**Driverless pallet stacker with long forks**

**Who needs it**
- Integrators of warehouse systems, who add their own fleet software and sell complete installations.
- Their customers want pallets moved from floor to rack and trailer with no driver. A person on foot must be able to take over.

**Loads**
- 1,600 kg with its centre 600 mm from the fork heels.
- Pallets 1,200 × 1,000 × 144 mm, open underneath. The two entries are 100 mm high and lie 75 to 400 mm each side of the centre line.
- Some loads are 1,400 mm long and need support along their whole length.
- Set down at up to 2.5 m. The floor under racks and trailers is free to a height of 100 mm.

**Size and mass**
- At most 1.05 m wide and 3.0 m long.
- Passes a 2.4 m door with the forks down.
- At most 1,700 kg with its energy store, because of the floors it crosses.

**Performance**
- Travels at 1 m/s and lifts at 0.1 m/s, both fully loaded.
- Climbs short 3 % ramps loaded.
- Stacks at full height on floors that slope 2 % sideways.
- Works six hours between charges: ten pallets an hour to the top level, driving half the time.

**Place and safety**
- Dry indoor halls with smooth concrete, shared with people on foot.
- Built to EN ISO 3691-4 for driverless trucks.

**Business**
- 200 a year.
- A middle-priced product: integrators compare it with converted manual trucks, but pay for reliability.
- Processes and suppliers are open.

The designer's answer:

**What the load asks of the truck**

Heights are from the floor. x runs toward the fork tips, with the fork heels at 680, so the rated load acts at x = 1280. The lift must raise the load, a carriage of about 170 kg and an inner mast of about 190 kg. The worst cases are full load at full height, the same with a sideways slope, and a loaded ramp.

**Main choices**

| Choice | Alternative | Why it loses |
|---|---|---|
| Legs under the forks, load rollers at x = 1575 | Counterweight, front axle behind the heels at x = 650 | 1600 × 630 / 600 = 1,680 kg of truck only balances the load. With any margin it passes 1,700 kg |
| Two-stage mast | One fixed mast | With forks at 2.5 m the upper carriage roller is at 2.83 m, above the door |
| One steered drive wheel | Two wheels steered by speed difference | The load rollers do not swivel and stand 1,525 mm away, so they would scrub sideways in every turn |
| Two cylinders outside the rails | One in the middle | It needs a 57 mm ram where the chain runs. An off-centre chain would twist the carriage |

The load's centre stays 295 mm inside the load axle. The legs are 75 mm high and their load rollers 85, so both fit the free space under racks. Each fork is a channel open below, with 140 mm between its bars, over a 120 mm leg. Its lowered top is at 86 mm, 14 mm below the top of the pallet entry.

**Lifting 1.6 t on a short mast**

The chain moves the forks twice as far as the rams, so a 1,400 mm stroke lifts them 2,800 mm.

- Force needed: 2 × (1600 + 170) × 9.81 + 190 × 9.81 = 36.6 kN. Two 40 mm rams give 45.2 kN at 18 MPa.
- Speed: 9 l/min over 2,513 mm² is 60 mm/s, or 119 mm/s at the forks.
- Buckling: from strap to mast head a ram is free over 1,720 mm. Pinned at both ends it holds π²EI/L² = 88 kN, against 26.4 kN at 210 bar.

At full lift the mast's rollers are 303 mm apart and the carriage's 298. The payload hangs 738 mm ahead of the chain, so each carriage roller bears 15.7 × 738 / 298 / 2 = 19.4 kN, before the carriage's own weight. The bearings carry 130 kN static. The track is the limit: its contact pressure is estimated at 760 MPa, where S355 keeps deforming from about 820. That is why the head rollers stand on plates that rise above the outer rails.

**Fork heels**

Beside the throat each fork has two bars, 20 mm thick and 66 deep. Half the load gives 7,850 × 584 / 29,040 = 158 MPa. The throat concentrates this. A 40 mm radius, set 24 mm behind the heel face to clear the pallet, keeps the estimated peak at 243 MPa, or 292 with the pallet 50 mm off centre. The deck's tongue lies between the bars there, so no weld crosses the throat.

**Driving and steering**

- Level, loaded: 3,100 kg × 9.81 × 0.02 = 608 N, or 70 N m at the 230 mm wheel. On a 3 % ramp it is 175 N m.
- The 6 N m motor through 24.2:1 gives 135 N m continuous and 400 peak after losses, at 1.19 m/s. Ramps therefore have to be short.
- Turning the wheel at standstill under 9 kN takes about 9,000 × 0.7 × 0.02 = 126 N m. The 400 W servo gives 200 N m through its 40:1 reducer and a 17:80 gear pair.

Both motors stand still on a cast bracket, so their cables never flex. Below them only the gear case and its wheel turn, on a crossed roller bearing.

**Standing on a sloping floor**

The drive wheel needs grip, so the castors beside it are sprung. Each spring is preloaded to 4.3 kN, which leaves 4.3 × 110 / 200 = 2.4 kN at the castor. Springs alone would let a raised load lean. A 60 × 45 mm bar ties the two castor arms: they rise together freely but resist a lean.

**What 200 a year allows**

| Pieces | Material | Process |
|---|---|---|
| Chassis plates, ties, carriage, fork bars and decks | S355 | Laser cut, jig drilled, welded |
| Mast rails, legs, anti-roll bar | S355 | Sawn from stock |
| Control box shell, roof and doors; battery lid, scanner guards, gantry | DC01; S235 | Laser cut; bent or rolled where shaped |
| Gear case, drive bracket | Ductile iron | Sand cast with 1.5° draft, then milled |
| Pins, wheel shaft, ring gear | 42CrMo4 | Turned; ring gear hobbed |
| Pinions, layshaft gear | 16MnCr5 | Hobbed, case hardened |
| Hood, side panels | ABS | Vacuum formed, trimmed |
| Tiller yoke | A356 | Sand cast, milled |
| Tiller grip; caps, dash, cowl | PA6-GF30; ABS | Injection moulded |

Flat plates with holes need no more than a drilling jig. Castings and formed covers need patterns and tools, and the four moulds weigh most on the price at this volume.

Motors, bevel gears, bearings, cylinders, power unit, chain, wheels, controllers, scanners and battery are bought.

**Energy, cables and sensing**

A 24 V, 270 Ah battery holds 6.5 kWh, of which 5.2 is usable. Ten lifts an hour, each 23.5 s at 165 A, average 258 W. Driving half the time at 1 m/s, loaded out and empty back, takes (608 + 294) / 2 × 0.5 / 0.78 = 289 W at an assumed efficiency of 78 %. The controls take at most 12 A, or 288 W. Six hours take 5.0 kWh.

The lead to the forks runs over its own pulley on the inner mast, with a sprung tensioner. Hoses cross the battery bay above the battery's way out. One scanner on a gantry navigates. Two safety scanners, a contact edge and stop buttons act on a safety controller, which drops two contactors in series. A tiller steers by wire when a person takes over.

The contact edge must trip before a leg meets anything above it. At 460 mm from the centre line, with deck corners of 240 mm radius, it would leave the side scanner's cage bar 4 mm outside it and the front scanner's guard 24 mm. So it stands at 490 mm, and the corners have 140 mm. Bar and guard now lie 26 and 23.6 mm behind its face, more than its whole depth of 23 mm. The bumper's side arms are no step, and a raised cover would block the battery's way out, so each arm carries two no-step marks.

**Building and servicing it**

1. Weld and paint the chassis, masts and carriage.
2. Fit rollers, castor arms and the bench-built drive unit.
3. Slide the inner mast into the outer from the foot and screw the mast on from the battery bay.
4. Bring the cylinders in from the sides and roll in the battery.
5. Lower the carriage in, close the mast with its screwed head and reeve the chain.
6. Add covers, tiller, bumper, control box and gantry.

The battery leaves through a side hatch without its poles being touched. Once its strap, screws and union are undone, a cylinder is drawn toward the forks until its port is free of the mast tie, and then comes out sideways.

**Check against the brief**

- 1,600 kg at 600 mm: lift force met. Forks and roller tracks to be tested, after the throats' fatigue life at 292 MPa is worked out.
- Pallet entry: met, 14 mm free above the forks.
- Loads of 1,400 mm: met, 1,610 mm of fork.
- Set down at 2.5 m: met, fork top at 2,886 mm.
- Space under racks: met, 85 mm over the load rollers.
- Width, length: met without a driver, 980 and 2,700 mm with the tiller up. Lowered for a person on foot, it reaches about 0.5 m ahead of the bumper, and the length limit is missed. A question for the integrators: must 3.0 m hold then too? Stopping it at 45° from upright instead of 75° would do it, at 2,980 mm, but brings the walker's feet closer to the bumper. Until they answer, the model stops at 75°.
- Door: met, 2,132 mm.
- Mass: met, 1,500 kg.
- Travel and lifting speed: met, 1.19 and 0.119 m/s.
- 3 % ramp: met for short ramps, on more than continuous torque.
- 2 % side slope at full height: missed. Tipping is estimated from 4.6 %, but from about 1.8 % the high castor lifts and the truck leans further. Stronger castor springs must hold it down past 2 %, with more than 2.4 × 2 / 1.8 = 2.7 kN on each castor. As the high castor lifts, the low one bears twice that, 5.4 kN, which is all of its 550 kg. So bigger castors are needed too. Still to be worked out are their room under the sprung arms, the springs' preload and the grip that it leaves the drive wheel; then the slope must be tested. The model below has neither these springs nor these castors, and can't be released without them.
- Six hours: to be tested with a new battery. The sum above leaves only 0.2 kWh for steering and ramps. Worn to 80 % of its capacity, the battery gives 5.2 × 0.8 = 4.2 kWh: missed. It must grow to at least 5,000 / 0.64 / 24 = 326 Ah, plus what steering and ramps take. The present one fills its bay fore and aft, so room for a bigger one is still to be worked out.
- Take-over on foot: met, by the tiller.
- EN ISO 3691-4: to be tested. Carried low, a 1,000 mm wide pallet hides the floor ahead of the forks from both safety scanners. How people there are detected must be worked out before release.
- Middle price: not costed; bought units and moulds are still to be priced. Reliability: not shown until forks and tracks are proven.

Still open:

- The roller tracks run close to their limit, at 760 of 820 MPa with the load centred. The off-centre case needs its own sum, and harder rails if it passes 820.
- Closed valves alone hold the load; there is no mechanical brake. How far a raised load sinks through their leakage has to be measured, and the valves changed if it is too far.

design.py (build123d, millimetres) builds the pieces and their assembly, and ends with product, the parts list, where each made piece names the folder of its shop programs. Its other words: bodies: what moves as one, the first standing still; joins: how the copies of a body hold; joints: a tree, each at 0 in the pose drawn; holds_by: the pair that keeps a setting, or hand, or load; stops: copies that meet at the end of a range; loops: pins that close a linkage; couples: gears, screws, belts and cables; rolls: how it runs on the floor; springs: their two ends; cables: drawn only; order: each copy with the way it comes from, and how far; show: about six seconds of the product at work; along: threaded on before the wire is fixed; carries: the load of its use; yearly: how many are made in a year; spec: the ratings, loads, sizes and flows of such a product; drives: what moves each axis; tools: tool points with their payload; unit: two parts of one bought reducer or screw. Part 1 of 6:

FILE: design.py
"""Driverless pallet stacker, 1600 kg, with long forks. x runs from the tiller to the fork tips.

Plates keep the truck's coordinates in their own plane; mast and carriage pieces are drawn lowered.
"""

import functools
import math
from collections import namedtuple

from build123d import *


# Screws
PITCH = {3: 0.5, 4: 0.7, 5: 0.8, 6: 1, 8: 1.25, 10: 1.5, 12: 1.75, 16: 2, 22: 1.5}
CLEAR = {3: 3.4, 4: 4.5, 5: 5.5, 6: 6.6, 8: 9, 10: 11, 12: 13.5, 16: 17.5, 22: 22.5}
BACKLASH = 0.12
SEAT_GRIP, BALL_SEAT_GRIP = 0.03, 0.018  # seats of roller bearings (N7) and of ball bearings (M7)
WASHER_T = 1.6  # ISO 7089 M6
COUNTERSINK_D = 27.2  # ISO 10642 M12
CLINCH = {4: (5.4, 7.9, 2), 5: (6.4, 8.7, 2), 6: (8.7, 11, 4)}  # self-clinching nuts, for threads in sheet: hole, body, height

# Chassis
HALF, SIDE_T, WALL_T = 400, 10, 12
INSIDE = HALF - SIDE_T
BAY_X, BODY_Z = (65, 470), (30, 855)
BULKHEAD_X, REAR_WALL_X = 210, 435  # their front faces
LID_Z, LID_T = 889, 3
FLOOR_T = 20
SKIRT_Y, SKIRT_T, SKIRT_Z, HUMP_Z = 368, 8, 260, 312
SKIRT_NOSE, SKIRT_CORNER = (-238, 0, 1400), (-180, SKIRT_Y, 110)
SKIRT_SWEEP = math.atan2(SKIRT_CORNER[0] - SKIRT_NOSE[0], SKIRT_Y)
LIFTING_HOLES = [(227, 604), (279, 604)]
GROMMET_HOLE, LARGE_HOLE, PLUG_HOLE = 22, 36, 100  # for the grommets round cables and hoses; the widest passes the battery's plug
HOSE_Z = (520, 790)  # at the power unit, and at the cylinders above the battery's way out
HATCH_T, HATCH_X, HATCH_Z = 6, (184, 469), (114, 770)  # in the far side, for the battery; screwed on, it is that side's shear panel
BATTERY_SIZE, TRACK_H, TRACK_L, TRACK_SPAN = (210, 621, 627), 24, 600, 132  # the battery and its two roller tracks
PLUG_SIZE, PLUG_SEAT, PLUG_TAIL, PLUG_POLES = (34, 76, 94), 28, 20, 36  # the battery's half of the connector; it seats so high in the truck's half, whose tail goes through its plate

# Legs and load rollers
LEG_Y, LEG_W, LEG_Z = 250, 120, (20, 75)
LEG_END, LEG_TIP, CHEEK_T, TOE = 1476, 1694, 12, 20
LOAD_AXLE_X, ROLLER_D, ROLLER_W, ROLLER_STEP = 1575, 85, 70, 104
ROCKER_T, ROCKER_GAP, BOGIE_PIN_D, AXLE_D = 10, 74, 16, 20

# Castors. Each is on a sprung arm and bears 2.4 kN, at 54 N/mm. The drive wheel takes the rest: 6 kN empty, 9 kN laden.
# An anti-roll bar ties the arms: they rise and fall together, and against a lean each castor stands at about 1600 N/mm. Once one lifts, the upper stop ends the lean.
CASTOR_AT, CASTOR_H, CASTOR_D, CASTOR_TRAIL = (95, 258), 165, 125, 32
CASTOR_PLATE = (110, 140)
SWING_T, SWING_W, SWING_RANGE = 25, 93, (-1.75, 1.25)  # the castor drops 6 and rises 4.4
SWING_X, SWING_Z = -105, CASTOR_H + SWING_T / 2
SPRING_X, SPRING_D, SPRING_WIRE, SPRING_COILS, SPRING_FREE, SPRING_L = 5, 66, 11, 5, 128, 104  # 179 N/mm
POST_D, POST_HEAD, POST_THREAD = 40, (56, 8), 42
SHELF_X, SHELF_Z, SHELF_T, CHEEK_TOP = (-38, 46), CASTOR_H + SWING_T + SPRING_L, 15, 255
ROLL_BAR_X, ROLL_BAR_HALF, ROLL_BAR_T, ROLL_BAR_HOLE, ROLL_PAD_T = (-168, -108), 300, 45, 12, 15
ROLL_BAR_Z = CASTOR_H - ROLL_PAD_T - ROLL_BAR_T

# Drive unit
STEER_X, WHEEL_D, WHEEL_W = 50, 230, 70
AXLE_Z = WHEEL_D / 2
SPUR_MODULE, MOTOR_TEETH, LAY_TEETH, BEVEL_RATIO = 2, 17, 56, 44 / 6
STEER_MODULE, STEER_TEETH, RING_TEETH = 3, 17, 80
LAY_Y = SPUR_MODULE * (MOTOR_TEETH + LAY_TEETH) / 2
STEER_MOTOR_Y = -STEER_MODULE * (STEER_TEETH + RING_TEETH) / 2
TUB_R, TUB_WALL, TUB_Z = 74, 14, (236, 246, 278)  # underside, floor, rim
DRUM_D, DRUM_BORE, DRUM_Y = 176, 146, (30, 41, 108)  # back, floor, mouth
BOSS_D, BOSS_Y, SEAL_D = 84, 8, 62
TAPER_Y, CROWN_SHIM_T = (17, 100), 0.5  # the shims set the bevel gears' backlash
PLUG_D, PLUG_PITCH, PLUG_L = 12, 1.5, 10  # DIN 906
FILL_AT, DRAIN_AT = (62, 260), (0, 62)  # in the tub's front wall, at the oil's level; at the bottom of the cover
COVER_RING, COVER_GROOVE = (142, 2), (143, 102.4, 105.1)  # the O-ring's bore and cord; its groove squeezes it by a quarter
LAY_BEARING_D, LAY_BEARING_Z = 47, (200, 274)  # the shoulders in the case and on the gear
LAY_SHIM_T, LAY_THREAD = 0.5, (25, 1.5, 227)  # the lower shim sets the pinion's depth, the upper one the preload; the nut's thread and where it ends
LAY_RELIEF_D, TAPER_RELIEF_D = 40, 48  # behind the bearings' shoulders
COVER_THREAD, CASE_THREAD, DOWEL_DEEP, DOWEL_PLAY = 15, 16, 12, 1
LID_RELIEF, LID_COUNTERBORE = 13, (11, 7)
LAY_GEAR_Z, LAY_GEAR_W = 250, 22
CASE_LID_T, RING_PILOT_D, RING_W = 20, 80, 22
RING_Z = TUB_Z[2] + CASE_LID_T
SLEW_BORE, SLEW_D, SLEW_Z, SLEW_W = 90, 210, 322, 25
SLEW_SHOULDER_D, SLEW_RELIEF = 136, (158, 2)  # the ring gear bears on the inner ring only, the bracket on the outer ring only
BRACKET_Z, BRACKET_R, BRACKET_HALF, BRACKET_TOP = (344, 369, 372), 114, 130, 500  # underside, top, pads
BRACKET_BACK = BULKHEAD_X - STEER_X
MOTOR_PILOT_D, STEER_PILOT_D, HOME_SWITCH_X = 110, 70, 113
HOME_MARK, HOME_MARK_D, HOME_GAP, HOME_SWITCH_L = (111, 0), 6, 1, 64  # a screw in the ring gear, whose head the home switch finds
HOME_SWITCH_Z = [RING_Z + RING_W + HOME_MARK_D + HOME_GAP + rise for rise in (0, HOME_SWITCH_L)]
MOTOR_D, MOTOR_L, BRAKE_L = 150, 190, 48

# Taper roller bearings: bore, outside and width in all; widths of cone and cup; corner radius; the rollers' diameter and number;
# angles of the outer raceway and of the rollers' axes; the height where the cones meet, and from there to the rollers' middle
Taper = namedtuple("Taper", "bore outside width cone cup corner roller rollers angle lean apex reach")
WHEEL_TAPER = Taper(30, 55, 17, 17, 13, 1, 5.9, 19, 15.996, 14.064, -76.837, 87.448)  # 32006
LOWER_TAPER = Taper(25, 47, 15, 15, 11.5, 0.6, 5.2, 19, 15.996, 13.995, -65.17, 74.429)  # 32005
UPPER_TAPER = Taper(20, 47, 15.25, 14, 12, 1, 6.3, 14, 13.134, 11.067, -77.809, 87.262)  # 30204
TAPER_T = WHEEL_TAPER.width
LID_SEAT = LAY_BEARING_Z[1] + UPPER_TAPER.width + LAY_SHIM_T - TUB_Z[2]
TAPER_SEAT_D, LAY_SEAT_D, SLEW_SEAT_D = WHEEL_TAPER.outside - SEAT_GRIP, LAY_BEARING_D - SEAT_GRIP, SLEW_D + 0.1

# Hood: the front's x at each height, across the width
HOOD_T, HOOD_Z, HOOD_REAR, HOOD_TOP, HOOD_RAKE, HOOD_EDGE = 4, 250, 62, 888, 6, 22
HOOD_Y = (0, 40, 70, 95, 130, 200, 280, 330)
HOOD_ROWS = [(200, -88, -98, -128, -160, -188, -194, -179, -150),
             (312, -81, -90, -118, -150, -180, -188, -173, -144),
             (372, -71, -78, -99, -131, -160, -170, -160, -134),
             (440, -77, -83, -97, -117, -139, -149, -143, -121),
             (540, -103, -105, -111, -118, -127, -131, -125, -105),
             (660, -112, -112, -113, -114, -114, -112, -104, -85),
             (780, -96, -96, -96, -95, -94, -89, -78, -58),
             (910, -66, -66, -65, -64, -62, -55, -40, -20)]
HOOD_NOTCH = (60, 455)  # half width, and how far below the dash it ends
HOOD_LUG_Y = 310
HOOD_SCREWS = [(x, side * HOOD_LUG_Y) for x in (8, 42) for side in (-1, 1)]
DISCONNECT_AT = (20, -235)
DISCONNECT_HOLE, DISCONNECT_DROP, DISCONNECT_PLATE_T = 60, 6, 5  # it stands on a bracket of the chassis, and the hood lifts off over its knob
COVER_HOLE = 7.5  # leaves the plastic room to grow round an M6 screw
DASH_X, DASH_Z, DASH_RAKE = -100, 768, 10
DASH_HALF, DASH_H, DASH_DEEP = (150, 182), 136, 16
SHELL_T, MOULD_DRAFT = 3, 1.5  # of the moulded pieces
PANEL_T, PANEL_DEEP, PANEL_EDGE, PANEL_DRAFT = 3, 31, 18, 5
PANEL_SCREWS = [(15, 179), (15, 706)]

# Tiller
TILLER_X, TILT_Z, TILT_RANGE = -150, 372, 75
TILLER_SWING = 70  # each way, as far as the lowered arm clears the hood; it steers by wire, and this is the wheel's full 90
SPINDLE_Z = 324  # the top of its flange
TILLER_BEARING, TILLER_BEARING_Z, HOUSING_Z = (35, 62, 14), (216, 286), (215, 290)  # 6007; the housing's foot and flange
SPINDLE_END, SPINDLE_BORE = (25, 193, 212), 18  # the angle sensor's seat; the bore passes the tiller's plug
ARM_W, ARM_D, ARM_WALL, ARM_FRONT, ARM_Z = 60, 45, 3, -46, (55, 478)  # from the tilt pin
FOOT_Y, EAR_Y, EAR_R, TILT_PIN_D = (22, 32), (33.5, 43.5), 44, 16
STRUT_LOW, STRUT_HIGH = (-14, -26), (-23.5, 172)  # the gas spring's pins
HEAD_X, HEAD_HALF, HORN_Z, HEAD_TOP = (8, 52), 188, 696, 748
SPIGOT_L, LEAD_WAY, HORN_THREAD = 40, 16, 16
CLEVIS_HOLE, EYE_GAP, STRUT_BOSS_D = 8.2, 11, 14
FLANGE_R, FLANGE_T, STOP_LUG_R, STOP_PIN_D, STOP_PIN_AT = 50, 10, 64, 12, (-14, 57)

# Flanged composite bush, of the tilt pin and the castors' arms
BUSH_BORE = TILT_PIN_D  # shaft diameter
BUSH_OD = 18  # housing bore
BUSH_L = 12  # length in all, flange included
BUSH_FLANGE = 24  # flange diameter
BUSH_WALL = 1.0  # wall and flange thickness
BUSH_CH = 0.6  # length of the 20 degree lead-in outside

# Bumper
BUMPER_HALF, EDGE_W = 490, 23  # the side scanner's cage bar and the front scanner's guard lie farther behind the edge's face than it is deep
DECK_Z, DECK_END = (104, 112), 520
LUG_X, LUG_Z = (140, 380), 82
FRONT_SCANNER_AT, GUARD_Z = (-190, 414), (170, 283)
POST_TURN, POST_W, POST_REACH = -45, 56, 60  # the post stands in the scanner's blind quarter, toward the chassis
SIDE_SCANNER_AT, CAGE_HALF, CAGE_Z, CAGE_BAR_Z = (462, -432), 460, (126, 240), 176

# Mast
STROKE, RAISED = 1400, 357
RAIL_D, RAIL_W, RAIL_T = 121, 50, 16
TIE_T, TIE_X = 15, 462
OUTER_X, OUTER_Y, OUTER_Z = TIE_X + RAIL_D / 2, 330, (LEG_Z[1], 1705)  # middle, back, ends
INNER_X, INNER_Y, INNER_Z = OUTER_X + 4, OUTER_Y - RAIL_W - 4, (80, 1845)
INNER_FRONT = INNER_X - RAIL_D / 2
PANE_T, PANE_Z = 4, (905, 1540)  # the clear guard between the driver's hands and the mast
TIE_Z, TIE_H, TOP_TIE_Z = (120, 725), 130, (1580, 1680)
HEAD_Z, HEAD_T, HEAD_FRONT, HEAD_REAR = 1772, 45, 300, 588
HEAD_TOP_Z = HEAD_Z + HEAD_T
HEAD_LUG_T, HEAD_LUG_Y, HEAD_LUG_H = 20, (226, 272), 60
# The inner mast runs on a roller at its own foot and on one at the outer mast's head, which bears on a flange welded to its back.
GUIDE_BORE, GUIDE_D, GUIDE_W = 45, 88.4, 30
# At full lift the mast's rollers are 303 apart and the carriage's 298: the rated load puts 19 and 21 kN on each, 730 and 760 MPa on the tracks.
FOOT_ROLLER_Z, HEAD_ROLLER_Z, CARRIAGE_ROLLER_Z = 122, 1825, (122, 420)
BACK_FLANGE_X, BACK_FLANGE_W, BACK_FLANGE_FOOT = (481, 501), 35, 172
HEAD_ROLLER_X = BACK_FLANGE_X[1] + GUIDE_D / 2 + 0.1
STUB_HOLE, STUB_COLLAR, STUB_POCKET, STUB_PEG = 16.1, 6, (36, 28), (5, 8, 4)  # the side roller's pocket; its peg's hole, offset and depth
SIDE_ROLLER, SIDE_PROUD, SIDE_SHIM_T = (26, 20), 1.7, 1  # the shims are picked to leave 0.3 to each web
ROLLER_GUARD_T = 25
PAD_THREAD, PAD_L, PAD_PLAY, PAD_SLOT = 22, 30, 0.5, 4  # the thrust pads screw in from 3.5 back to 3 forward of their place
RAM_AT, RAM_D, BARREL_D, BARREL_Z = (505, 362), 40, 55, (95, 1730)
COLLAR_FLATS = 41  # across the six flats of the ram's stop collar
BLEED_Z, BLEED_D = STROKE + 78, 2  # the bleed screw's hole, over the barrel's foot: at the top of the bore, where the air gathers
PORT_D, PORT_X, PORT_THREAD, UNION_L = 24, 426, (13.16, 1.337, 12), 42  # the port's boss holds the burst valve and reaches into the battery bay; G1/4
STRAP_Z, STRAP_H, STRAP_T = 1410, 85, 4
SHEAVE_AT, SHEAVE_W, SHEAVE_GAP, CHAIN_R = (485, 0, 1795), 44, 48, 57  # sunk in the middle of the head, so that the chain pulls neither way
SHEAVE_CHEEK_T, SHEAVE_PIN_D, SHEAVE_EAR, SHEAVE_WINDOW = 15, 25, (100, 28), (70, 48)  # the ears' reach and height; half the head's window
CHAIN_GUARD_Z, CHAIN_GUARD_T = SHEAVE_AT[2] + CHAIN_R + 13, 6  # 4 over the chain
ANCHOR_THREAD, ANCHOR_HEAD, ANCHOR_PIN_D = 90, 48, 7.94  # the lengths of an anchor's thread and head; the pin of BL644
ANCHOR_RISE = 60  # its head over the lug's underside, with a new chain of 97 pitches; the free thread takes up the chain's wear
ANCHOR_TOP = ANCHOR_RISE + ANCHOR_HEAD
PULLEY_AT, PULLEY_GAP, PULLEY_CHEEK_T, HOUSING_TOP = (477, 125, 1858), 55, 6, 1915  # the housing on the head
PULLEY_D, LEAD_D, LEAD_R, KEEPER_T = 104, 7, 47, 3  # in it runs the pulley of the forks' lead, 2 inside its keeper
LEAD_X = (PULLEY_AT[0] - LEAD_R, PULLEY_AT[0] + LEAD_R)
TENSIONER_LUG_Z, TENSIONER_RANGE, LEAD_LUG_Z = (1660, 1672), (-15, 20), (290, 298)
SLEEVE_D, SLEEVE_HOLE, SLEEVE_THREAD = 16, 16.5, 14
TENSIONER_SPRING = (22, 1.6, 10, 100, 50)  # outside, wire, coils, free and fitted length: 39 N on the lead
LEAD_GLAND = (12, 1.5, 8, 22)  # thread, pitch, the thread's length and the body's
CLIP_HOLE, CLIP_STEM, CLIP_WALL = 5, 8, 0.8  # push-in cable clips
WIRE_AT, FORK_WIRE_AT, HANGER_H = (405, -215), (555, -140), 42

# Carriage and forks
PLATE_X, PLATE_HALF, PLATE_TOP = (593, 618), 345, 500
FORK_W, FORK_Z, FORK_TIP, DECK_T, BAR_T = 180, (26, 86), 2290, 8, 20
HEEL_X, HEEL_Z, NOSE_X = 680, 195, 2180  # the heels and the camera's hood stop the load; only the switches' paddles stand beyond them
THROAT_X, THROAT_R, HEEL_FOOT = 656, 40, 135  # the heel's rounded throat lies behind its face, clear of the pallet's boards
BELLY_X, BELLY_Z = (850, 1100), LEG_Z[0]  # under the throat the bars reach as low as the legs; where they taper back to the fork's depth
TONGUE_END, ROOT_GAP, LEAD_NOTCH = 760, 0.5, (12, 10)  # so far the deck lies between the bars; the notch passes the tip sensor's lead
PADDLE_PROUD, PADDLE_STROKE, PADDLE_T = 14, 16, 6
ROLLER_PLATE_Y, CARRIAGE_LUG_Z = (202, 222), 150
OVER_TRAVEL, STOP_BAR_W = 10, 30  # at full lift the carriage's upper rollers bear 25 inside the rails; so much higher its bar meets the mast head

# Pedestal, control box and gantry
PEDESTAL_T = 8
BOX_X, BOX_Z, BOX_T, BOX_BEVEL = (-5, 330), (1228, 1585), 3, 30
BOX_CORNER = (42, 335)  # where the bevelled corner meets the side and the front
BOX_FLOOR_T = 8
SCREEN_Z, BUTTON_Y, BUTTON_Z = 1380, 293, (1316, 1391, 1464)
VENT_AT, STOP_AT = (147, 1430), (150, 1323)
BEACON_AT = (76, -312)
AERIAL_AT, AERIAL_H = (190, -265), 130
HANDLE_AT, STYLUS_AT = (-210, SCREEN_Z), (-130, 1360)
DRIP_Z, DRIP_SIZE = 1528, (14, 524, 2)
TRAY_X = 310  # the equipment plate's face; all that it carries is reached through the front door
GANTRY_X, GANTRY_HALF, GANTRY_TOP, GANTRY_T = (135, 205), 215, 1890, 3
WINDOW_HALF, WINDOW_Z = 140, (1715, 1838)
GANTRY_Z = BOX_Z[1] + 5
SCANNER_X, SCANNER_Z, SCANNER_ROOF = 148, 1909, 2132
LEVELLING_PLATE_T = 3
LAMP_ARM_Z = 1805
BOARD_SIZE, BOARD_T, BOARD_AT = (100, 70), 1.6, (170, 1485)
BOARD_INLET, BOARD_OUTLETS = (0, -25), [(x, 25) for x in (-15, 5, 25)]  # its plugs


# ---------------------------------------------------------------- features
CUT, KEEP = Mode.SUBTRACT, Mode.INTERSECT
X, Y, Z = (1, 0, 0), (0, 1, 0), (0, 0, 1)
NX, NY, NZ = (-1, 0, 0), (0, -1, 0), (0, 0, -1)
SIDES = (-1, 1)


def across(axis, level):
    """The sketch plane square to an axis. It shows (y, z) for "x", (x, z) for "y" and (x, y) for "z"."""
    return {"x": Plane.YZ.offset(level), "y": Plane.XZ.offset(-level), "z": Plane.XY.offset(level)}[axis]


def spot(axis, level, u, v):
    return {"x": (level, u, v), "y": (u, level, v), "z": (u, v, level)}[axis]


def outline(corners):
    """A sketch through corners (u, v) or (u, v, radius)."""
    with BuildSketch(mode=Mode.PRIVATE) as sketch:
        with BuildLine():
            Polyline(*[c[:2] for c in corners], close=True)
        make_face()
        for c in corners:
            if len(c) > 2 and c[2]:
                fillet(sketch.vertices().sort_by_distance((c[0], c[1], 0))[0], c[2])
    return sketch.sketch


def rectangle(u0, u1, v0, v1, r=0):
    return [(u0, v0, r), (u1, v0, r), (u1, v1, r), (u0, v1, r)]


def both_sides(half, index=0):
    """The corners of a symmetric outline from those of one half; index says which coordinate changes its sign."""
    return half + [tuple(-v if i == index else v for i, v in enumerate(c)) for c in half[::-1] if c[index]]


def bolt_circle(pcd, count, start=0, centre=(0, 0)):
    turns = [math.radians(start + 360 * k / count) for k in range(count)]
    return [(centre[0] + pcd / 2 * math.cos(t), centre[1] + pcd / 2 * math.sin(t)) for t in turns]


def grid(us, vs):
    return [(u, v) for u in us for v in vs]


def prism(axis, start, end, shape, mode=Mode.ADD, at=Location()):
    """Extrudes a sketch, or an outline of corners, along an axis."""
    sketch = outline(shape) if isinstance(shape, list) else shape
    plane = Plane(at * across(axis, start).location)
    way = plane.z_dir * (-1 if axis == "y" else 1) * math.copysign(1, end - start)
    return extrude(plane * sketch, abs(end - start), dir=way, mode=mode)


def block(x0, x1, y0, y1, z0, z1, r=0, mode=Mode.ADD):
    return prism("z", z0, z1, rectangle(x0, x1, y0, y1, r), mode)


def rods(axis, start, end, d, places=((0, 0),), mode=Mode.ADD):
    turn = {"x": (0, 90, 0), "y": (90, 0, 0), "z": (0, 0, 0)}[axis]
    with Locations(*[spot(axis, (start + end) / 2, u, v) for u, v in places]):
        Cylinder(d / 2, abs(end - start), rotation=turn, mode=mode)


def holes(axis, start, end, d, places=((0, 0),)):
    rods(axis, start, end, d, places, CUT)


def turned(profile, mode=Mode.ADD, at=Location()):
    """Revolves a half section of corners (radius, z) about z."""
    plane = Plane(at * Plane.XZ.location)
    return revolve(plane * outline(profile), Axis(plane.origin, plane.y_dir), mode=mode)


def stepped(outside, bore=(), edge=0.5):
    """The half section of a turned piece from steps (diameter, from z, to z), with a chamfer at each end."""
    def chain(steps, way):
        points = [(d / 2, z) for d, z0, z1 in steps for z in (z0, z1)]
        (r0, z0), (r1, z1) = points[0], points[-1]
        return [(r0 - way * edge, z0), (r0, z0 + edge), *points[1:-1], (r1, z1 - edge), (r1 - way * edge, z1)]
    inner = chain(bore, -1) if bore else [(0, outside[0][1]), (0, outside[-1][2])]
    return chain(outside, 1) + inner[::-1]


def strip(path, t):
    """The section of a bent sheet: path gives its right-hand face as corners (u, v, bend radius there); the metal lies to the left."""
    points = [Vector(*c[:2]) for c in path]
    ways = [(b - a).normalized() for a, b in zip(points, points[1:])]
    other = []
    for k, p in enumerate(points):
        a, b = ways[max(k - 1, 0)], ways[min(k, len(ways) - 1)]
        q = p + Vector(-a.Y - b.Y, a.X + b.X) * (t / (1 + a.dot(b)))
        other.append((q.X, q.Y, path[k][2] - math.copysign(t, a.cross(b).Z) if len(path[k]) > 2 else 0))
    return outline(list(path) + other[::-1])


def keyway(d):
    """Width, depth in the shaft and depth in the hub of the DIN 6885 key for a shaft."""
    return next(key for top, key in ((17, (5, 3, 2.3)), (22, (6, 3.5, 2.8)), (30, (8, 4, 3.3))) if d <= top)


def key_seat(d, z0, z1):
    """Sinks a round-ended keyseat into the +x side of a shaft on z."""
    w, sunk, _ = keyway(d)
    prism("x", d / 2 - sunk, d / 2 + 1, slot(z0, z1, w), CUT)


def slot(v0, v1, w, u=0):
    with BuildSketch(mode=Mode.PRIVATE) as sketch:
        with Locations((u, (v0 + v1) / 2)):
            SlotOverall(v1 - v0, w, rotation=90)
    return sketch.sketch


def gear_outline(module, teeth):
    """Involute teeth of 20 degrees, the first one on +x."""
    pitch = module * teeth / 2
    base, tip, root = pitch * math.cos(math.radians(20)), pitch + module, pitch - 1.25 * module
    involute = lambda r: math.tan(math.acos(min(base / r, 1))) - math.acos(min(base / r, 1))
    half = lambda r: (math.pi * module - 2 * BACKLASH) / (4 * pitch) + involute(pitch) - involute(r)
    radii = [max(base, root), (max(base, root) + pitch) / 2, pitch, pitch + module / 2, tip]
    polar = lambda r, t: Vector(r * math.cos(t), r * math.sin(t))
    edges, step = [], 2 * math.pi / teeth
    for mid in (k * step for k in range(teeth)):
        for side in SIDES:
            edges.append(Edge.make_spline([polar(r, mid + side * half(r)) for r in radii]))
            if root < base:
                edges.append(Edge.make_line(polar(root, mid + side * half(base)), polar(base, mid + side * half(base))))
        edges.append(Edge.make_three_point_arc(polar(tip, mid - half(tip)), polar(tip, mid), polar(tip, mid + half(tip))))
        edges.append(Edge.make_three_point_arc(polar(root, mid + half(radii[0])), polar(root, mid + step / 2), polar(root, mid + step - half(radii[0]))))
    return Wire(edges)


# ---------------------------------------------------------------- hole patterns that two pieces share
PEDESTAL_SCREWS = {-1: grid((115, 388), (625, 800)), 1: [(115, 625), *grid((115, 260, 388), (800,))]}  # near, far
HATCH_SCREWS = grid((HATCH_X[0] + 14, HATCH_X[1] - 14), range(140, 741, 150))
CLEAT_X, CLEAT_Y, CLEAT_Z = 365, 370, (915, 1030)
CLEAT_SCREWS = grid((CLEAT_X - 19, CLEAT_X + 19), CLEAT_Z)
LID_SCREWS = grid((BULKHEAD_X + WALL_T / 2, REAR_WALL_X + WALL_T / 2), (-310, 310))
CASTOR_SCREWS = grid((-40, 40), (-52.5, 52.5))
ROLL_BAR_SCREWS = grid((-153, -125), (-25, 25))  # in each swing arm
BATTERY_X = (BULKHEAD_X + WALL_T + REAR_WALL_X) / 2
TRACK_X, TRACK_SCREWS = (BATTERY_X - TRACK_SPAN / 2, BATTERY_X + TRACK_SPAN / 2), grid((0,), (-250, 250))
BRACKET_SCREWS = grid((-90, 90), (400, 470))
MAST_SCREWS = grid((-360, 360), (22, TIE_H - 22))  # on each tie; they go in from the battery bay
STRAP_SCREWS = grid((55,), (20, STRAP_H - 20))  # from the cylinder's axis and the strap's lower edge
SHEAVE_BLOCK_SCREWS = grid((SHEAVE_AT[0] - 88, SHEAVE_AT[0] + 88), [side * (SHEAVE_GAP + SHEAVE_CHEEK_T) / 2 for side in SIDES])
TIE_CLIPS, FORK_CLIPS = [(-112, 1632), (-70, 1595)], grid(range(690, 2101, 235), (70,))
HEAD_SCREW_Y, HEAD_SCREW_Z = 245, (HEAD_Z - 45, HEAD_Z - 15)
ROLLER_GUARD_SCREWS, THRUST_PADS = grid((550,), (1672, 1692)), grid((-251, 251), (1682,))
BATTERY_STOP_SCREWS = grid((275, 382), (345,))
CAGE_SCREWS = [(414, 152), (414, 214)]
COVER_SCREWS = bolt_circle((DRUM_D + DRUM_BORE) / 2, 6)
WHEEL_SCREWS = bolt_circle(70, 6, 30)
RIM_R = TUB_R - TUB_WALL / 2
CASE_SCREWS = [(RIM_R * math.cos(math.radians(a)), RIM_R * math.sin(math.radians(a)) + LAY_Y * (a < 180)) for a in (15, 65, 115, 165, 195, 245, 295, 345)]
CASE_DOWELS = [(side * RIM_R, LAY_Y / 2) for side in SIDES]
INNER_RING_SCREWS, OUTER_RING_SCREWS, MOTOR_SCREWS = bolt_circle(112, 6), bolt_circle(187, 6), bolt_circle(187, 4, 45)
STEER_MOTOR_SCREWS = bolt_circle(100, 4, 45)
CLAMP_HOLES = grid((108,), (-78, 78))  # hold the drive bracket on the mill
BRAKE_SCREWS, ENCODER_SCREWS = bolt_circle(112, 3, 90), bolt_circle(72, 2)
HOUSING_SCREWS, ANGLE_SENSOR_SCREWS = bolt_circle(88, 4, 45), bolt_circle(69, 2, 90)
BOX_SCREWS = grid((75, 270), (-362, 362))
FRONT_DOOR_SCREWS, SCREEN_SCREWS = grid((-250, 250), (1248, 1510)), grid((-130, 130), (SCREEN_Z - 90, SCREEN_Z + 90))
SIDE_DOOR_SCREWS, VENT_SCREWS = grid((62, 286), (1260, 1520)), grid((-50, 50), (-50, 50))
BACK_SCREWS = grid((-382, 382), (1260, 1390, 1525))
TRAY_SCREWS = grid((TRAY_X - 23,), (-235, 235))
GANTRY_SCREWS, LEVELLING_SCREWS = grid((118, 222), (-190, 190)), grid((152, 188), (-76, 76))
SCANNER_SCREWS = grid((SCANNER_X - 42, SCANNER_X + 42), (-40, 40))
LAMP_ARM_SCREWS, COWL_SCREWS, SPOT_SCREWS = grid((-16, 16), (1862,)), grid((20, 50), (0,)), grid((-10,), (-18, 18))
BOARD_HOLES = grid((-45, 45), (-30, 30))
POST_SCREWS = grid((40,), (-15, 15))  # in the scanner post's foot
SCANNER_POST = Pos(*FRONT_SCANNER_AT) * Rot(0, 0, POST_TURN)
GUARD_SCREWS = [tuple((SCANNER_POST * Pos(*place)).position)[:2] for place in POST_SCREWS]
EDGE_SCREWS = [(x, side * 454) for x in (-60, 250, 490) for side in SIDES] + [(-333, side * 265) for side in SIDES] + [(-374, 0)]
CONNECTOR_AT, PLUG_WAY = (330, -200), (310, -70)
LID_END = REAR_WALL_X + WALL_T + 4
CONNECTOR_PLATE = (BULKHEAD_X - 6, LID_END, -290, 0)  # it stays on the chassis when the lid comes off
CONNECTOR_PLATE_SCREWS = grid((BULKHEAD_X + WALL_T / 2, REAR_WALL_X + WALL_T / 2), (CONNECTOR_PLATE[2] + 15, CONNECTOR_PLATE[3] - 15))
CONNECTOR_SCREWS = grid((-45, 45), (0,))
PANE_SCREW_Y, PANE_SCREW_Z = OUTER_Y - 8, (940, 1222, 1505)  # into the rails' backs
STOP_PINS = [(STOP_PIN_AT[0], side * STOP_PIN_AT[1]) for side in SIDES]
GANTRY_WAY, TRUNK_WAY, CONDUIT_WAY = (170, 178), (200, 170), (290, -298)
SCANNER_WAY, LAMP_WAY, SIDE_WAY, FORK_WAY = (GANTRY_WAY[0], 118), (50, 1862), (384, 160), (PULLEY_AT[1], 250)
ROOF_WAYS = [GANTRY_WAY, (GANTRY_WAY[0], 0)]
BULKHEAD_WAYS, REAR_WAYS = [(RAM_AT[1], HOSE_Z[1]), (-340, 230)], grid((-RAM_AT[1], RAM_AT[1]), HOSE_Z[1:])

# Cased units: centre on their wall, width, height, depth, screw size
ON_BULKHEAD = {"Traction controller": ((-258, 410), 150, 200, 65, 6), "Steering controller": ((-258, 640), 150, 130, 50, 6),
               "Distribution box": ((15, 654), 270, 84, 35, 5), "Fuse holder": ((-190, 745), 130, 60, 70, 5), "Main contactor": ((-74, 745), 96, 60, 70, 5),
               "Safety contactor": ((30, 745), 96, 60, 70, 5), "Pump contactor": ((134, 745), 96, 60, 70, 5), "Horn": ((-12, 825), 100, 70, 45, 5)}
ON_TRAY = {"Navigation computer": ((-135, 1440), 200, 130, 60, 4), "Converter": ((105, 1405), 200, 70, 40, 4), "Radio": ((45, 1485), 120, 70, 35, 4)}
ON_TOP_TIE = {"Height encoder": ((WIRE_AT[1], 1617), 100, 70, 70, 6), "Mast junction box": ((CONDUIT_WAY[1], 1617), 62, 70, 40, 6)}
ON_CARRIAGE = {"Pallet camera": ((0, 455), 150, 70, 38, 6), "Junction box": ((FORK_WAY[0], 265), 110, 80, 34, 6)}
BEHIND_CARRIAGE = {"Fork height encoder": ((FORK_WIRE_AT[1], 150), 100, 70, 70, 6)}
CASED = {**ON_BULKHEAD, **ON_TRAY, **ON_TOP_TIE, **ON_CARRIAGE, **BEHIND_CARRIAGE}
RAIL_AT, RAIL_L = (0, 1312), 460
PUMP_AT, PUMP_SCREWS = (140, 262), grid((178, 343), (HOSE_Z[0] - 30, HOSE_Z[0] + 30))
SINK_T = 8

# Their keyed sockets, each drawn with its plug on. As one faces the unit: on its front, across and up from the middle;
# on its top or bottom, across and out from the wall; on its left or right, up and out from the wall. They are M12 unless another size follows.
M12, M23, MULTIPOLE, CONDUIT_END = (15, 40), (26, 55), (45, 70), (26, 30)  # across and long
FRONT, TOP, BOTTOM, LEFT, RIGHT = Z, Y, NY, NX, X
SOCKET_PITCH, SOCKET_ROWS = 24, (("main", "drivers", "horn", "safety", None, "pump"), ("bus", "dash", None, None, "tiller", "angle sensor"),
                                 ("side scanner", "encoder", "brake", "edge", "front scanner", "valve"))
SOCKETS = {
    "Traction controller": {"bus": (FRONT, -40, -40), "encoder": (FRONT, -40, -72), "drivers": (FRONT, -16, -72)},
    "Steering controller": {"bus in": (FRONT, -40, -40), "bus out": (FRONT, 5, 45), "motor": (FRONT, -38, 30, M23)},
    **{name: {"coil": (FRONT, 0, -19)} for name in ("Main contactor", "Safety contactor", "Pump contactor")},
    "Distribution box": {**{name: (FRONT, 64 - SOCKET_PITCH * k, SOCKET_PITCH * (1 - j)) for j, row in enumerate(SOCKET_ROWS) for k, name in enumerate(row) if name},
                         "trunk": (FRONT, -94, 0, MULTIPOLE), "home switch": (BOTTOM, -25, 22)},
    "Navigation computer": {name: (FRONT, SOCKET_PITCH * (k - 2.5), -53) for k, name in enumerate(("supply", "bus", "screen", "scanner", "camera", "radio"))},
    "Converter": {"in": (FRONT, -36, -23), "out": (FRONT, 60, -23)},
    "Radio": {"computer": (FRONT, 24, -15), "aerial": (FRONT, 0, 15)},
    "Height encoder": {"bus": (BOTTOM, 0, 22)},
    "Mast junction box": {"conduit": (TOP, 0, 22, CONDUIT_END), "forks": (FRONT, 0, 15), "encoder": (BOTTOM, 0, 22)},
    "Pallet camera": {"lead": (RIGHT, -17, 17)},
    "Junction box": {"camera": (TOP, 0, 17), "near fork": (LEFT, 20, 17), "far fork": (RIGHT, 20, 17), "encoder": (LEFT, -15, 17)},
    "Fork height encoder": {"bus": (TOP, 0, 35)},
}

# Power posts, tapped M8: all on the units' fronts, where a straight driver reaches them with the hood off.
TERMINAL_D, TERMINAL_DEEP, TERMINAL_COLLAR, TERMINAL_SCREW_L = 8, 18, (16, 6), 16
POWER_POSTS = {
    "Traction controller": {**{phase: (-40, 82 - 32 * k) for k, phase in enumerate("UVW")}, "plus": (0, 82), "minus": (0, 40), "pump minus": (0, -40)},
    "Steering controller": {"plus": (0, -40), "minus": (0, 0)},
    "Fuse holder": {"in": (31, 8), "out": (-31, 8), "control": (0, -16)},
    **{name: {"in": (19, 8), "out": (-19, 8)} for name in ("Main contactor", "Safety contactor", "Pump contactor")},
    "Distribution box": {"plus": (100, 22), "minus": (100, -14)},
}
BUSBAR_PITCH, BUSBAR_W, BUSBAR_T = 66, 22, 4  # 88 mm2
BUSBARS = [(("Fuse holder", "out"), ("Main contactor", "in")), (("Main contactor", "out"), ("Safety contactor", "in")), (("Safety contactor", "out"), ("Pump contactor", "in"))]
# Tubular cable lugs: the palm's width and thickness, the barrel's diameter, its reach from the post, and its rise if it is angled
CableLug = namedtuple("CableLug", "wide thick barrel reach rise")
CABLE_LUGS = {"Cable lug 25": CableLug(16, 3, 11, 42, 0), "Cable lug 50": CableLug(20, 4, 14, 42, 0), "Angled cable lug 50": CableLug(20, 4, 14, 24, 40), "Cable lug 6": CableLug(14, 1.5, 7, 30, 0)}
# The lugs on the posts, the lowest first: unit, post, lug and the way it points
TERMINALS = {
    **{phase: ("Traction controller", phase, "Cable lug 25", LEFT) for phase in "UVW"},
    **{f"{pole} to steering": ("Traction controller", pole, "Cable lug 25", RIGHT) for pole in ("plus", "minus")},
    **{f"steering {pole}": ("Steering controller", pole, "Cable lug 25", RIGHT) for pole in ("plus", "minus")},
    "fuse": ("Fuse holder", "in", "Cable lug 50", TOP),
    "plus to traction": ("Safety contactor", "out", "Angled cable lug 50", TOP), "traction plus": ("Traction controller", "plus", "Angled cable lug 50", TOP),
    "battery minus": ("Traction controller", "minus", "Angled cable lug 50", BOTTOM),
    "plus to pump": ("Pump contactor", "out", "Angled cable lug 50", BOTTOM), "minus to pump": ("Traction controller", "pump minus", "Angled cable lug 50", RIGHT),
    "plus to control": ("Fuse holder", "control", "Cable lug 6", BOTTOM), "minus to control": ("Steering controller", "minus", "Cable lug 6", LEFT),
    **{f"control {pole}": ("Distribution box", pole, "Cable lug 6", RIGHT) for pole in ("plus", "minus")},
}


def plug_size(name, socket):
    return (*SOCKETS[name][socket], M12)[3]


def socket_seat(name, socket):
    """Where a socket stands on its unit's case, with z pointing out of it."""
    (_, w, h, deep, _), (way, a, b) = CASED[name], SOCKETS[name][socket][:3]
    return on((a, b, deep) if way == FRONT else (a, way[1] * h / 2, b) if way[1] else (way[0] * (w / 2 - 16), a, b), way)


def unit_holes(unit, centred=False):
    """The screw holes in a cased unit's base: four in a tall one, two in a low one."""
    (u, v), w, h, _, _ = unit
    u, v = (0, 0) if centred else (u, v)
    return grid((u - w / 2 + 8, u + w / 2 - 8), (v - h / 2 + 10, v + h / 2 - 10) if h > 120 else (v,))


def shifted(places, du, dv):
    return [(u + du, v + dv) for u, v in places]


def on(point, way=Z, x=None):
    """The place whose z axis points along way."""
    return Plane(point, x_dir=x or (Y if abs(Vector(way).X) > 0.99 else Vector(way).cross(Vector(Y if abs(Vector(way).Y) < 0.99 else Z)) * -1), z_dir=way).location


def front_lug(side):
    """On the flat of the skirt between its nose and its corner, with z pointing outward."""
    along = 249
    point = (SKIRT_NOSE[0] + along * math.sin(SKIRT_SWEEP), side * along * math.cos(SKIRT_SWEEP), LUG_Z)
    way = Vector(-math.cos(SKIRT_SWEEP), side * math.sin(SKIRT_SWEEP), 0)
    return on(point, way, Vector(Z).cross(way))


def skirt_way(z):
    """In the middle of the skirt's far corner, with z pointing outward."""
    r = SKIRT_CORNER[2]
    centre = Vector(SKIRT_NOSE[0] + (SKIRT_Y - r) * math.tan(SKIRT_SWEEP) + r / math.cos(SKIRT_SWEEP), SKIRT_Y - r, z)
    return on(centre, (-1, 1, 0)) * Pos(0, 0, r)


SKIRT_WAYS = [skirt_way(88), skirt_way(215)]  # the cables of contact edge and front scanner


def bore_at(place, d, depth):
    """Drills along the z axis of a place, to the same depth each way."""
    with Locations(place):
        Cylinder(d / 2, 2 * depth, mode=CUT)


# ---------------------------------------------------------------- chassis
def side_plate(side):
    prism("y", 0, SIDE_T, rectangle(*BAY_X, *BODY_Z, 8))
    holes("y", 0, SIDE_T, CLEAR[8], PEDESTAL_SCREWS[side])
    holes("y", 0, SIDE_T, 8, grid(LUG_X, (LUG_Z,)))


def make_far_side_plate():
    with BuildPart() as plate:
        side_plate(1)
        prism("y", 0, SIDE_T, rectangle(BULKHEAD_X + WALL_T - 3, REAR_WALL_X + 3, *HATCH_Z, 10), CUT)  # the battery's way out
        holes("y", 0, SIDE_T, 10, HATCH_SCREWS)
    return plate.part


def make_battery_hatch():
    with BuildPart() as hatch:
        prism("y", 0, HATCH_T, rectangle(*HATCH_X, HATCH_Z[0] - 1, HATCH_Z[1] + 3, 8))
        holes("y", 0, HATCH_T, CLEAR[10], HATCH_SCREWS)
        holes("y", 0, HATCH_T, 13, LIFTING_HOLES)
    return hatch.part


def make_near_side_plate():
    with BuildPart() as plate:
        side_plate(-1)
        holes("y", 0, SIDE_T, 13, LIFTING_HOLES)
        holes("y", 0, SIDE_T, 6, CAGE_SCREWS)
        holes("y", 0, SIDE_T, GROMMET_HOLE, [SIDE_WAY])
        holes("y", 0, SIDE_T, 11, CAGE_BAR_SCREWS[:1])  # clears a nut on the cage
    return plate.part


def cross_wall():
    """The outline that bulkhead and rear wall share, with the lid's screws in its top edge."""
    prism("x", 0, WALL_T, both_sides([(INSIDE, BODY_Z[0]), (INSIDE, LID_Z - 20), (INSIDE - 20, LID_Z)]))
    holes("z", LID_Z - 14, LID_Z, 6, [(WALL_T / 2, y) for _, y in LID_SCREWS[:2] + CONNECTOR_PLATE_SCREWS[:2]])


def make_bulkhead():
    with BuildPart() as wall:
        cross_wall()
        for y0, y1 in ((-290, -110), (90, 260)):
            prism("x", 0, WALL_T, rectangle(y0, y1, 780, 850, 20), CUT)
        holes("x", 0, WALL_T, LARGE_HOLE, BULKHEAD_WAYS)
        holes("x", 0, WALL_T, 10, PUMP_SCREWS)
        for unit in ON_BULKHEAD.values():
            holes("x", 0, WALL_T, unit[4], unit_holes(unit))
        with Locations(*[on((WALL_T, y, z), X) for y, z in BRACKET_SCREWS]):
            CounterSinkHole(CLEAR[12] / 2, COUNTERSINK_D / 2, WALL_T, 90)
    return wall.part


def make_rear_wall():
    with BuildPart() as wall:
        cross_wall()
        for side in SIDES:
            block(0, WALL_T, side * LEG_Y - LEG_W / 2, side * LEG_Y + LEG_W / 2, 0, LEG_Z[1], mode=CUT)
        holes("x", 0, WALL_T, LARGE_HOLE, REAR_WAYS)
        with Locations(*[on((0, y, tie + z), NX) for tie in TIE_Z for y, z in MAST_SCREWS]):
            CounterSinkHole(CLEAR[12] / 2, COUNTERSINK_D / 2, WALL_T, 90)  # flush, so that the battery rolls past
    return wall.part


def make_bay_floor():
    with BuildPart() as floor:
        block(BULKHEAD_X + WALL_T, REAR_WALL_X, -INSIDE, INSIDE, 0, FLOOR_T)
        holes("z", 0, FLOOR_T, 8, [(x, side * y) for x, y in BATTERY_STOP_SCREWS for side in SIDES])
        holes("z", 0, FLOOR_T, 6, [place for x in TRACK_X for place in shifted(TRACK_SCREWS, x, 0)])
        holes("z", 0, FLOOR_T, 30, [(328, 0)])  # drain
    return floor.part


def skirt_plan(grow=0):
    """The skirt's outer face from above, or a line that stands off it."""
    (nx, _, nr), (cx, cy, cr) = SKIRT_NOSE, SKIRT_CORNER
    nx, cy = nx - grow / math.cos(SKIRT_SWEEP), cy + grow
    return both_sides([(BULKHEAD_X, cy), (nx + cy * math.tan(SKIRT_SWEEP), cy, cr + grow), (nx, 0, nr + grow)], 1)


def make_skirt():
    with BuildPart() as skirt:
        prism("z", BODY_Z[0], 850, strip(skirt_plan(), SKIRT_T))
        prism("y", -HALF, HALF, [(-300, HUMP_Z), (-80, HUMP_Z), (-2, 850), (-2, 900), (-300, 900)], CUT)
        prism("y", -HALF, HALF, rectangle(60, 260, SKIRT_Z, 900, 15), CUT)
        for side in SIDES:
            ramp = [(side * 80, HUMP_Z + 9), (side * 80, HUMP_Z), (side * 137, HUMP_Z), (side * 212, SKIRT_Z, 70), (side * 290, SKIRT_Z), (side * 290, HUMP_Z + 9)]
            prism("x", -260, -170, ramp, CUT, Rot(0, 0, -side * 6))
            block(-300, -80, *sorted((side * 262, side * HALF)), SKIRT_Z, HUMP_Z + 9, mode=CUT)
            bore_at(front_lug(side), 8, 12)
        holes("y", -HALF, HALF, 6, PANEL_SCREWS)
        for way in SKIRT_WAYS:
            bore_at(way, GROMMET_HOLE, 20)
    return skirt.part


def make_console():
    radius = SKIRT_NOSE[2] - SKIRT_T
    centre = SKIRT_NOSE[0] + SKIRT_NOSE[2] / math.cos(SKIRT_SWEEP) - TILLER_X
    with BuildPart() as console:
        prism("z", 0, WALL_T, both_sides([(-80, 96), (-42, 96, 10), (6, 64, 40), (55, 24, 20)], 1))
        rods("z", 0, WALL_T, 2 * radius, [(centre, 0)], KEEP)
        holes("z", 0, WALL_T, TILLER_BEARING[0] + 11)
        holes("z", 0, WALL_T, STOP_PIN_D, STOP_PINS)
        holes("z", 0, WALL_T, 6, HOUSING_SCREWS)
    return console.part

def swung(x, face, angle):
    """The height over x of the swing arm's top (face 1) or underside (-1), with the arm turned up by an angle."""
    turn = math.radians(angle)
    return SWING_Z + face * SWING_T / 2 / math.cos(turn) + (x - SWING_X) * math.tan(turn)


def make_swing_cheek():
    """Its lower edge is the arm's upper stop."""
    nose, low, (front, rear) = SWING_X - 22, SWING_Z - 22, SHELF_X
    with BuildPart() as cheek:
        prism("y", 0, CHEEK_T, [(nose, low, 20), (SWING_X + 35, low, 20), (-20, swung(-20, 1, SWING_RANGE[1]), 20), (BULKHEAD_X, swung(BULKHEAD_X, 1, SWING_RANGE[1])),
                                (BULKHEAD_X, CHEEK_TOP), (rear, CHEEK_TOP, 8), (rear, SHELF_Z), (front, SHELF_Z), (nose, SWING_Z + 22, 30)])
        holes("y", 0, CHEEK_T, BOGIE_PIN_D, [(SWING_X, SWING_Z)])
    return cheek.part


def make_castor_shelf():
    with BuildPart() as shelf:
        block(*SHELF_X, 4 - LEG_W / 2, LEG_W / 2 - 4, 0, SHELF_T)
        holes("z", 0, SHELF_T, CLEAR[12], [(SPRING_X, 0)])
    return shelf.part


def make_swing_arm():
    (x, _), (long, wide) = CASTOR_AT, CASTOR_PLATE
    with BuildPart() as arm:
        prism("z", 0, SWING_T, both_sides([(ROLL_BAR_X[0], SWING_W / 2, 8), (x - 75, SWING_W / 2, 10), (x - long / 2 - 2, wide / 2, 8), (x + long / 2 + 2, wide / 2, 8)], 1))
        holes("z", 0, SWING_T, POST_D + 3, [(SPRING_X, 0)])
        holes("z", 0, SWING_T, 10, shifted(CASTOR_SCREWS, x, 0) + ROLL_BAR_SCREWS)
        holes("y", -SWING_W, SWING_W, BUSH_OD, [(SWING_X, SWING_T / 2)])
    return arm.part


def make_anti_roll_bar():
    with BuildPart() as bar:
        block(*ROLL_BAR_X, -ROLL_BAR_HALF, ROLL_BAR_HALF, 0, ROLL_BAR_T)
        holes("z", 0, ROLL_BAR_T, ROLL_BAR_HOLE, [place for side in SIDES for place in shifted(ROLL_BAR_SCREWS, 0, side * CASTOR_AT[1])])
    return bar.part


def make_anti_roll_packer():
    """Sets the bar down clear of the swing cheeks."""
    with BuildPart() as packer:
        block(*ROLL_BAR_X, CASTOR_AT[1] - ROLL_BAR_HALF, ROLL_BAR_HALF - CASTOR_AT[1], 0, ROLL_PAD_T, 4)
        holes("z", 0, ROLL_PAD_T, CLEAR[10], ROLL_BAR_SCREWS)
    return packer.part


POST_SHOULDER = round(swung(SPRING_X + POST_HEAD[0] / 2, -1, SWING_RANGE[0]), 1)
SPRING_POST = stepped([(POST_HEAD[0], POST_SHOULDER - POST_HEAD[1], POST_SHOULDER), (POST_D, POST_SHOULDER, SHELF_Z)], edge=1)


def make_spring_post():
    """Guides the spring; its head is the arm's lower stop, and its screw draws the spring up to its preload."""
    with BuildPart() as post:
        turned(SPRING_POST)
        holes("z", SHELF_Z - POST_THREAD, SHELF_Z, 12)
    return post.part


def make_castor_spring():
    with BuildPart() as spring:
        rods("z", 0, SPRING_L, SPRING_D)
        holes("z", 0, SPRING_L, SPRING_D - 2 * SPRING_WIRE)
    return spring.part


HOOD_FACE = on((HOOD_REAR, 0, HOOD_TOP), (-math.sin(math.radians(HOOD_RAKE)), 0, math.cos(math.radians(HOOD_RAKE)))) * Pos(-HOOD_REAR, 0, 0)


def make_hood_lug():
    with BuildPart() as lug:
        nose, tail = ((HOOD_FACE * Pos(x, 0, -HOOD_T)).position for x in (-4, HOOD_REAR))
        prism("y", -WALL_T / 2, WALL_T / 2, [(nose.X, nose.Z), (nose.X + 3, nose.Z - 26, 10), (BULKHEAD_X, 830), (BULKHEAD_X, tail.Z), (tail.X, tail.Z)])
        for x, _ in HOOD_SCREWS[::2]:
            bore_at(HOOD_FACE * Pos(x, 0, -HOOD_T), 6, 14)
    return lug.part


def make_disconnect_bracket():
    with BuildPart() as bracket:
        prism("z", -DISCONNECT_PLATE_T, 0, both_sides([(24, WALL_T / 2 - HOOD_LUG_Y - DISCONNECT_AT[1]), (24, 24, 10)]))
        holes("z", -DISCONNECT_PLATE_T, 0, CLEAR[22])
    return bracket.part


WIRE_LUG_Z = (40, 48)


def make_wire_lug():
    x, y = FORK_WIRE_AT
    with BuildPart() as lug:
        prism("z", *WIRE_LUG_Z, [(x - 15, LEG_W / 2 - LEG_Y), (x + 15, LEG_W / 2 - LEG_Y), (x + 15, y + 14, 12), (x - 15, y + 14, 12)])
        holes("z", *WIRE_LUG_Z, 8, [(x, y - 4.5)])  # for the wire's hook
    return lug.part


def make_leg():
    with BuildPart() as leg:
        block(BULKHEAD_X + WALL_T, LEG_END, -LEG_W / 2, LEG_W / 2, *LEG_Z)
    return leg.part


def make_leg_cheek():
    low, high = LEG_Z
    with BuildPart() as cheek:
        prism("y", 0, CHEEK_T, [(LEG_END, low), (LEG_TIP - 42, low, 20), (LEG_TIP, high - 28, 8), (LEG_TIP, high, 8), (LEG_END, high)])
        holes("y", 0, CHEEK_T, BOGIE_PIN_D, [(LOAD_AXLE_X, ROLLER_D / 2)])
    return cheek.part


def make_leg_toe():
    with BuildPart() as toe:
        block(-TOE, 0, CHEEK_T - LEG_W / 2, LEG_W / 2 - CHEEK_T, -TOE, 0)
    return toe.part


def make_rocker():
    with BuildPart() as rocker:
        prism("y", 0, ROCKER_T, rectangle(-ROLLER_STEP / 2 - 20, ROLLER_STEP / 2 + 20, -20, 20, 18))
        holes("y", 0, ROCKER_T, BOGIE_PIN_D, grid((-ROLLER_STEP / 2, 0, ROLLER_STEP / 2), (0,)))
    return rocker.part


def turned_piece(profile):
    with BuildPart() as piece:
        turned(profile)
    return piece.part


ROLLER_AXLE = stepped([(BOGIE_PIN_D + 0.04, 0, ROCKER_T), (AXLE_D - 0.05, ROCKER_T, ROCKER_T + ROCKER_GAP), (BOGIE_PIN_D + 0.04, ROCKER_T + ROCKER_GAP, 2 * ROCKER_T + ROCKER_GAP)])
BOGIE_PIN = stepped([(22, -3, 0), (BOGIE_PIN_D - 0.1, 0, LEG_W + 0.6), (12, LEG_W + 0.6, LEG_W + 2), (BOGIE_PIN_D - 0.1, LEG_W + 2, LEG_W + 5)])


def make_roller_axle():
    return turned_piece(ROLLER_AXLE)


def make_bogie_pin():
    return turned_piece(BOGIE_PIN)


def make_battery_stop():
    y = BATTERY_SIZE[1] / 2 + 0.5
    with BuildPart() as stop:
        prism("x", 250, 407, strip([(y, 60), (y, 0, 10), (y + 52, 0)], 5))
        holes("z", 0, 5, CLEAR[8], BATTERY_STOP_SCREWS)
    return stop.part


def make_battery_lid():
    """No cable passes through it: its notches for the connector plate and the trunk are open to the rear."""
    top, (front, _, near, far) = LID_Z + LID_T, CONNECTOR_PLATE
    with BuildPart() as lid:
        prism("x", BAY_X[0] + 1, LID_END, strip(both_sides([(HALF - 1, BODY_Z[1] + 2), (HALF - 1, top, 14)]), LID_T))
        block(front - 1, LID_END + 10, near - 1, far + 1, LID_Z, top, 5, CUT)
        block(CLEAT_X - 31, LID_END + 10, CLEAT_Y - 18, HALF + 10, BODY_Z[1], top, 5, CUT)
        holes("z", LID_Z, top, CLEAR[6], LID_SCREWS)
        for x in (290, 315, 340, 365):  # vents for the battery's gas
            prism("z", LID_Z, top, slot(20, 160, 8, x), CUT)
    return lid.part


def make_connector_plate():
    x, y = CONNECTOR_AT
    with BuildPart() as plate:
        block(*CONNECTOR_PLATE, 0, LID_T, 4)
        block(x - PLUG_SIZE[0] / 2, x + PLUG_SIZE[0] / 2, y - PLUG_SIZE[1] / 2, y + PLUG_SIZE[1] / 2, 0, LID_T, 4, CUT)
        holes("z", 0, LID_T, PLUG_HOLE, [PLUG_WAY])
        holes("z", 0, LID_T, COVER_HOLE, CONNECTOR_PLATE_SCREWS)
        holes("z", 0, LID_T, CLINCH[6][0], shifted(CONNECTOR_SCREWS, x, y))
    return plate.part


def make_heat_sink_plate():
    with BuildPart() as plate:
        prism("x", 0, SINK_T, rectangle(-340, -170, 300, 710, 8))
        holes("x", 0, SINK_T, CLEAR[6], unit_holes(ON_BULKHEAD["Traction controller"]) + unit_holes(ON_BULKHEAD["Steering controller"]))
    return plate.part


# ---------------------------------------------------------------- covers
def closed(edge):
    return Wire([edge, Edge.make_line(edge @ 1, edge @ 0)])
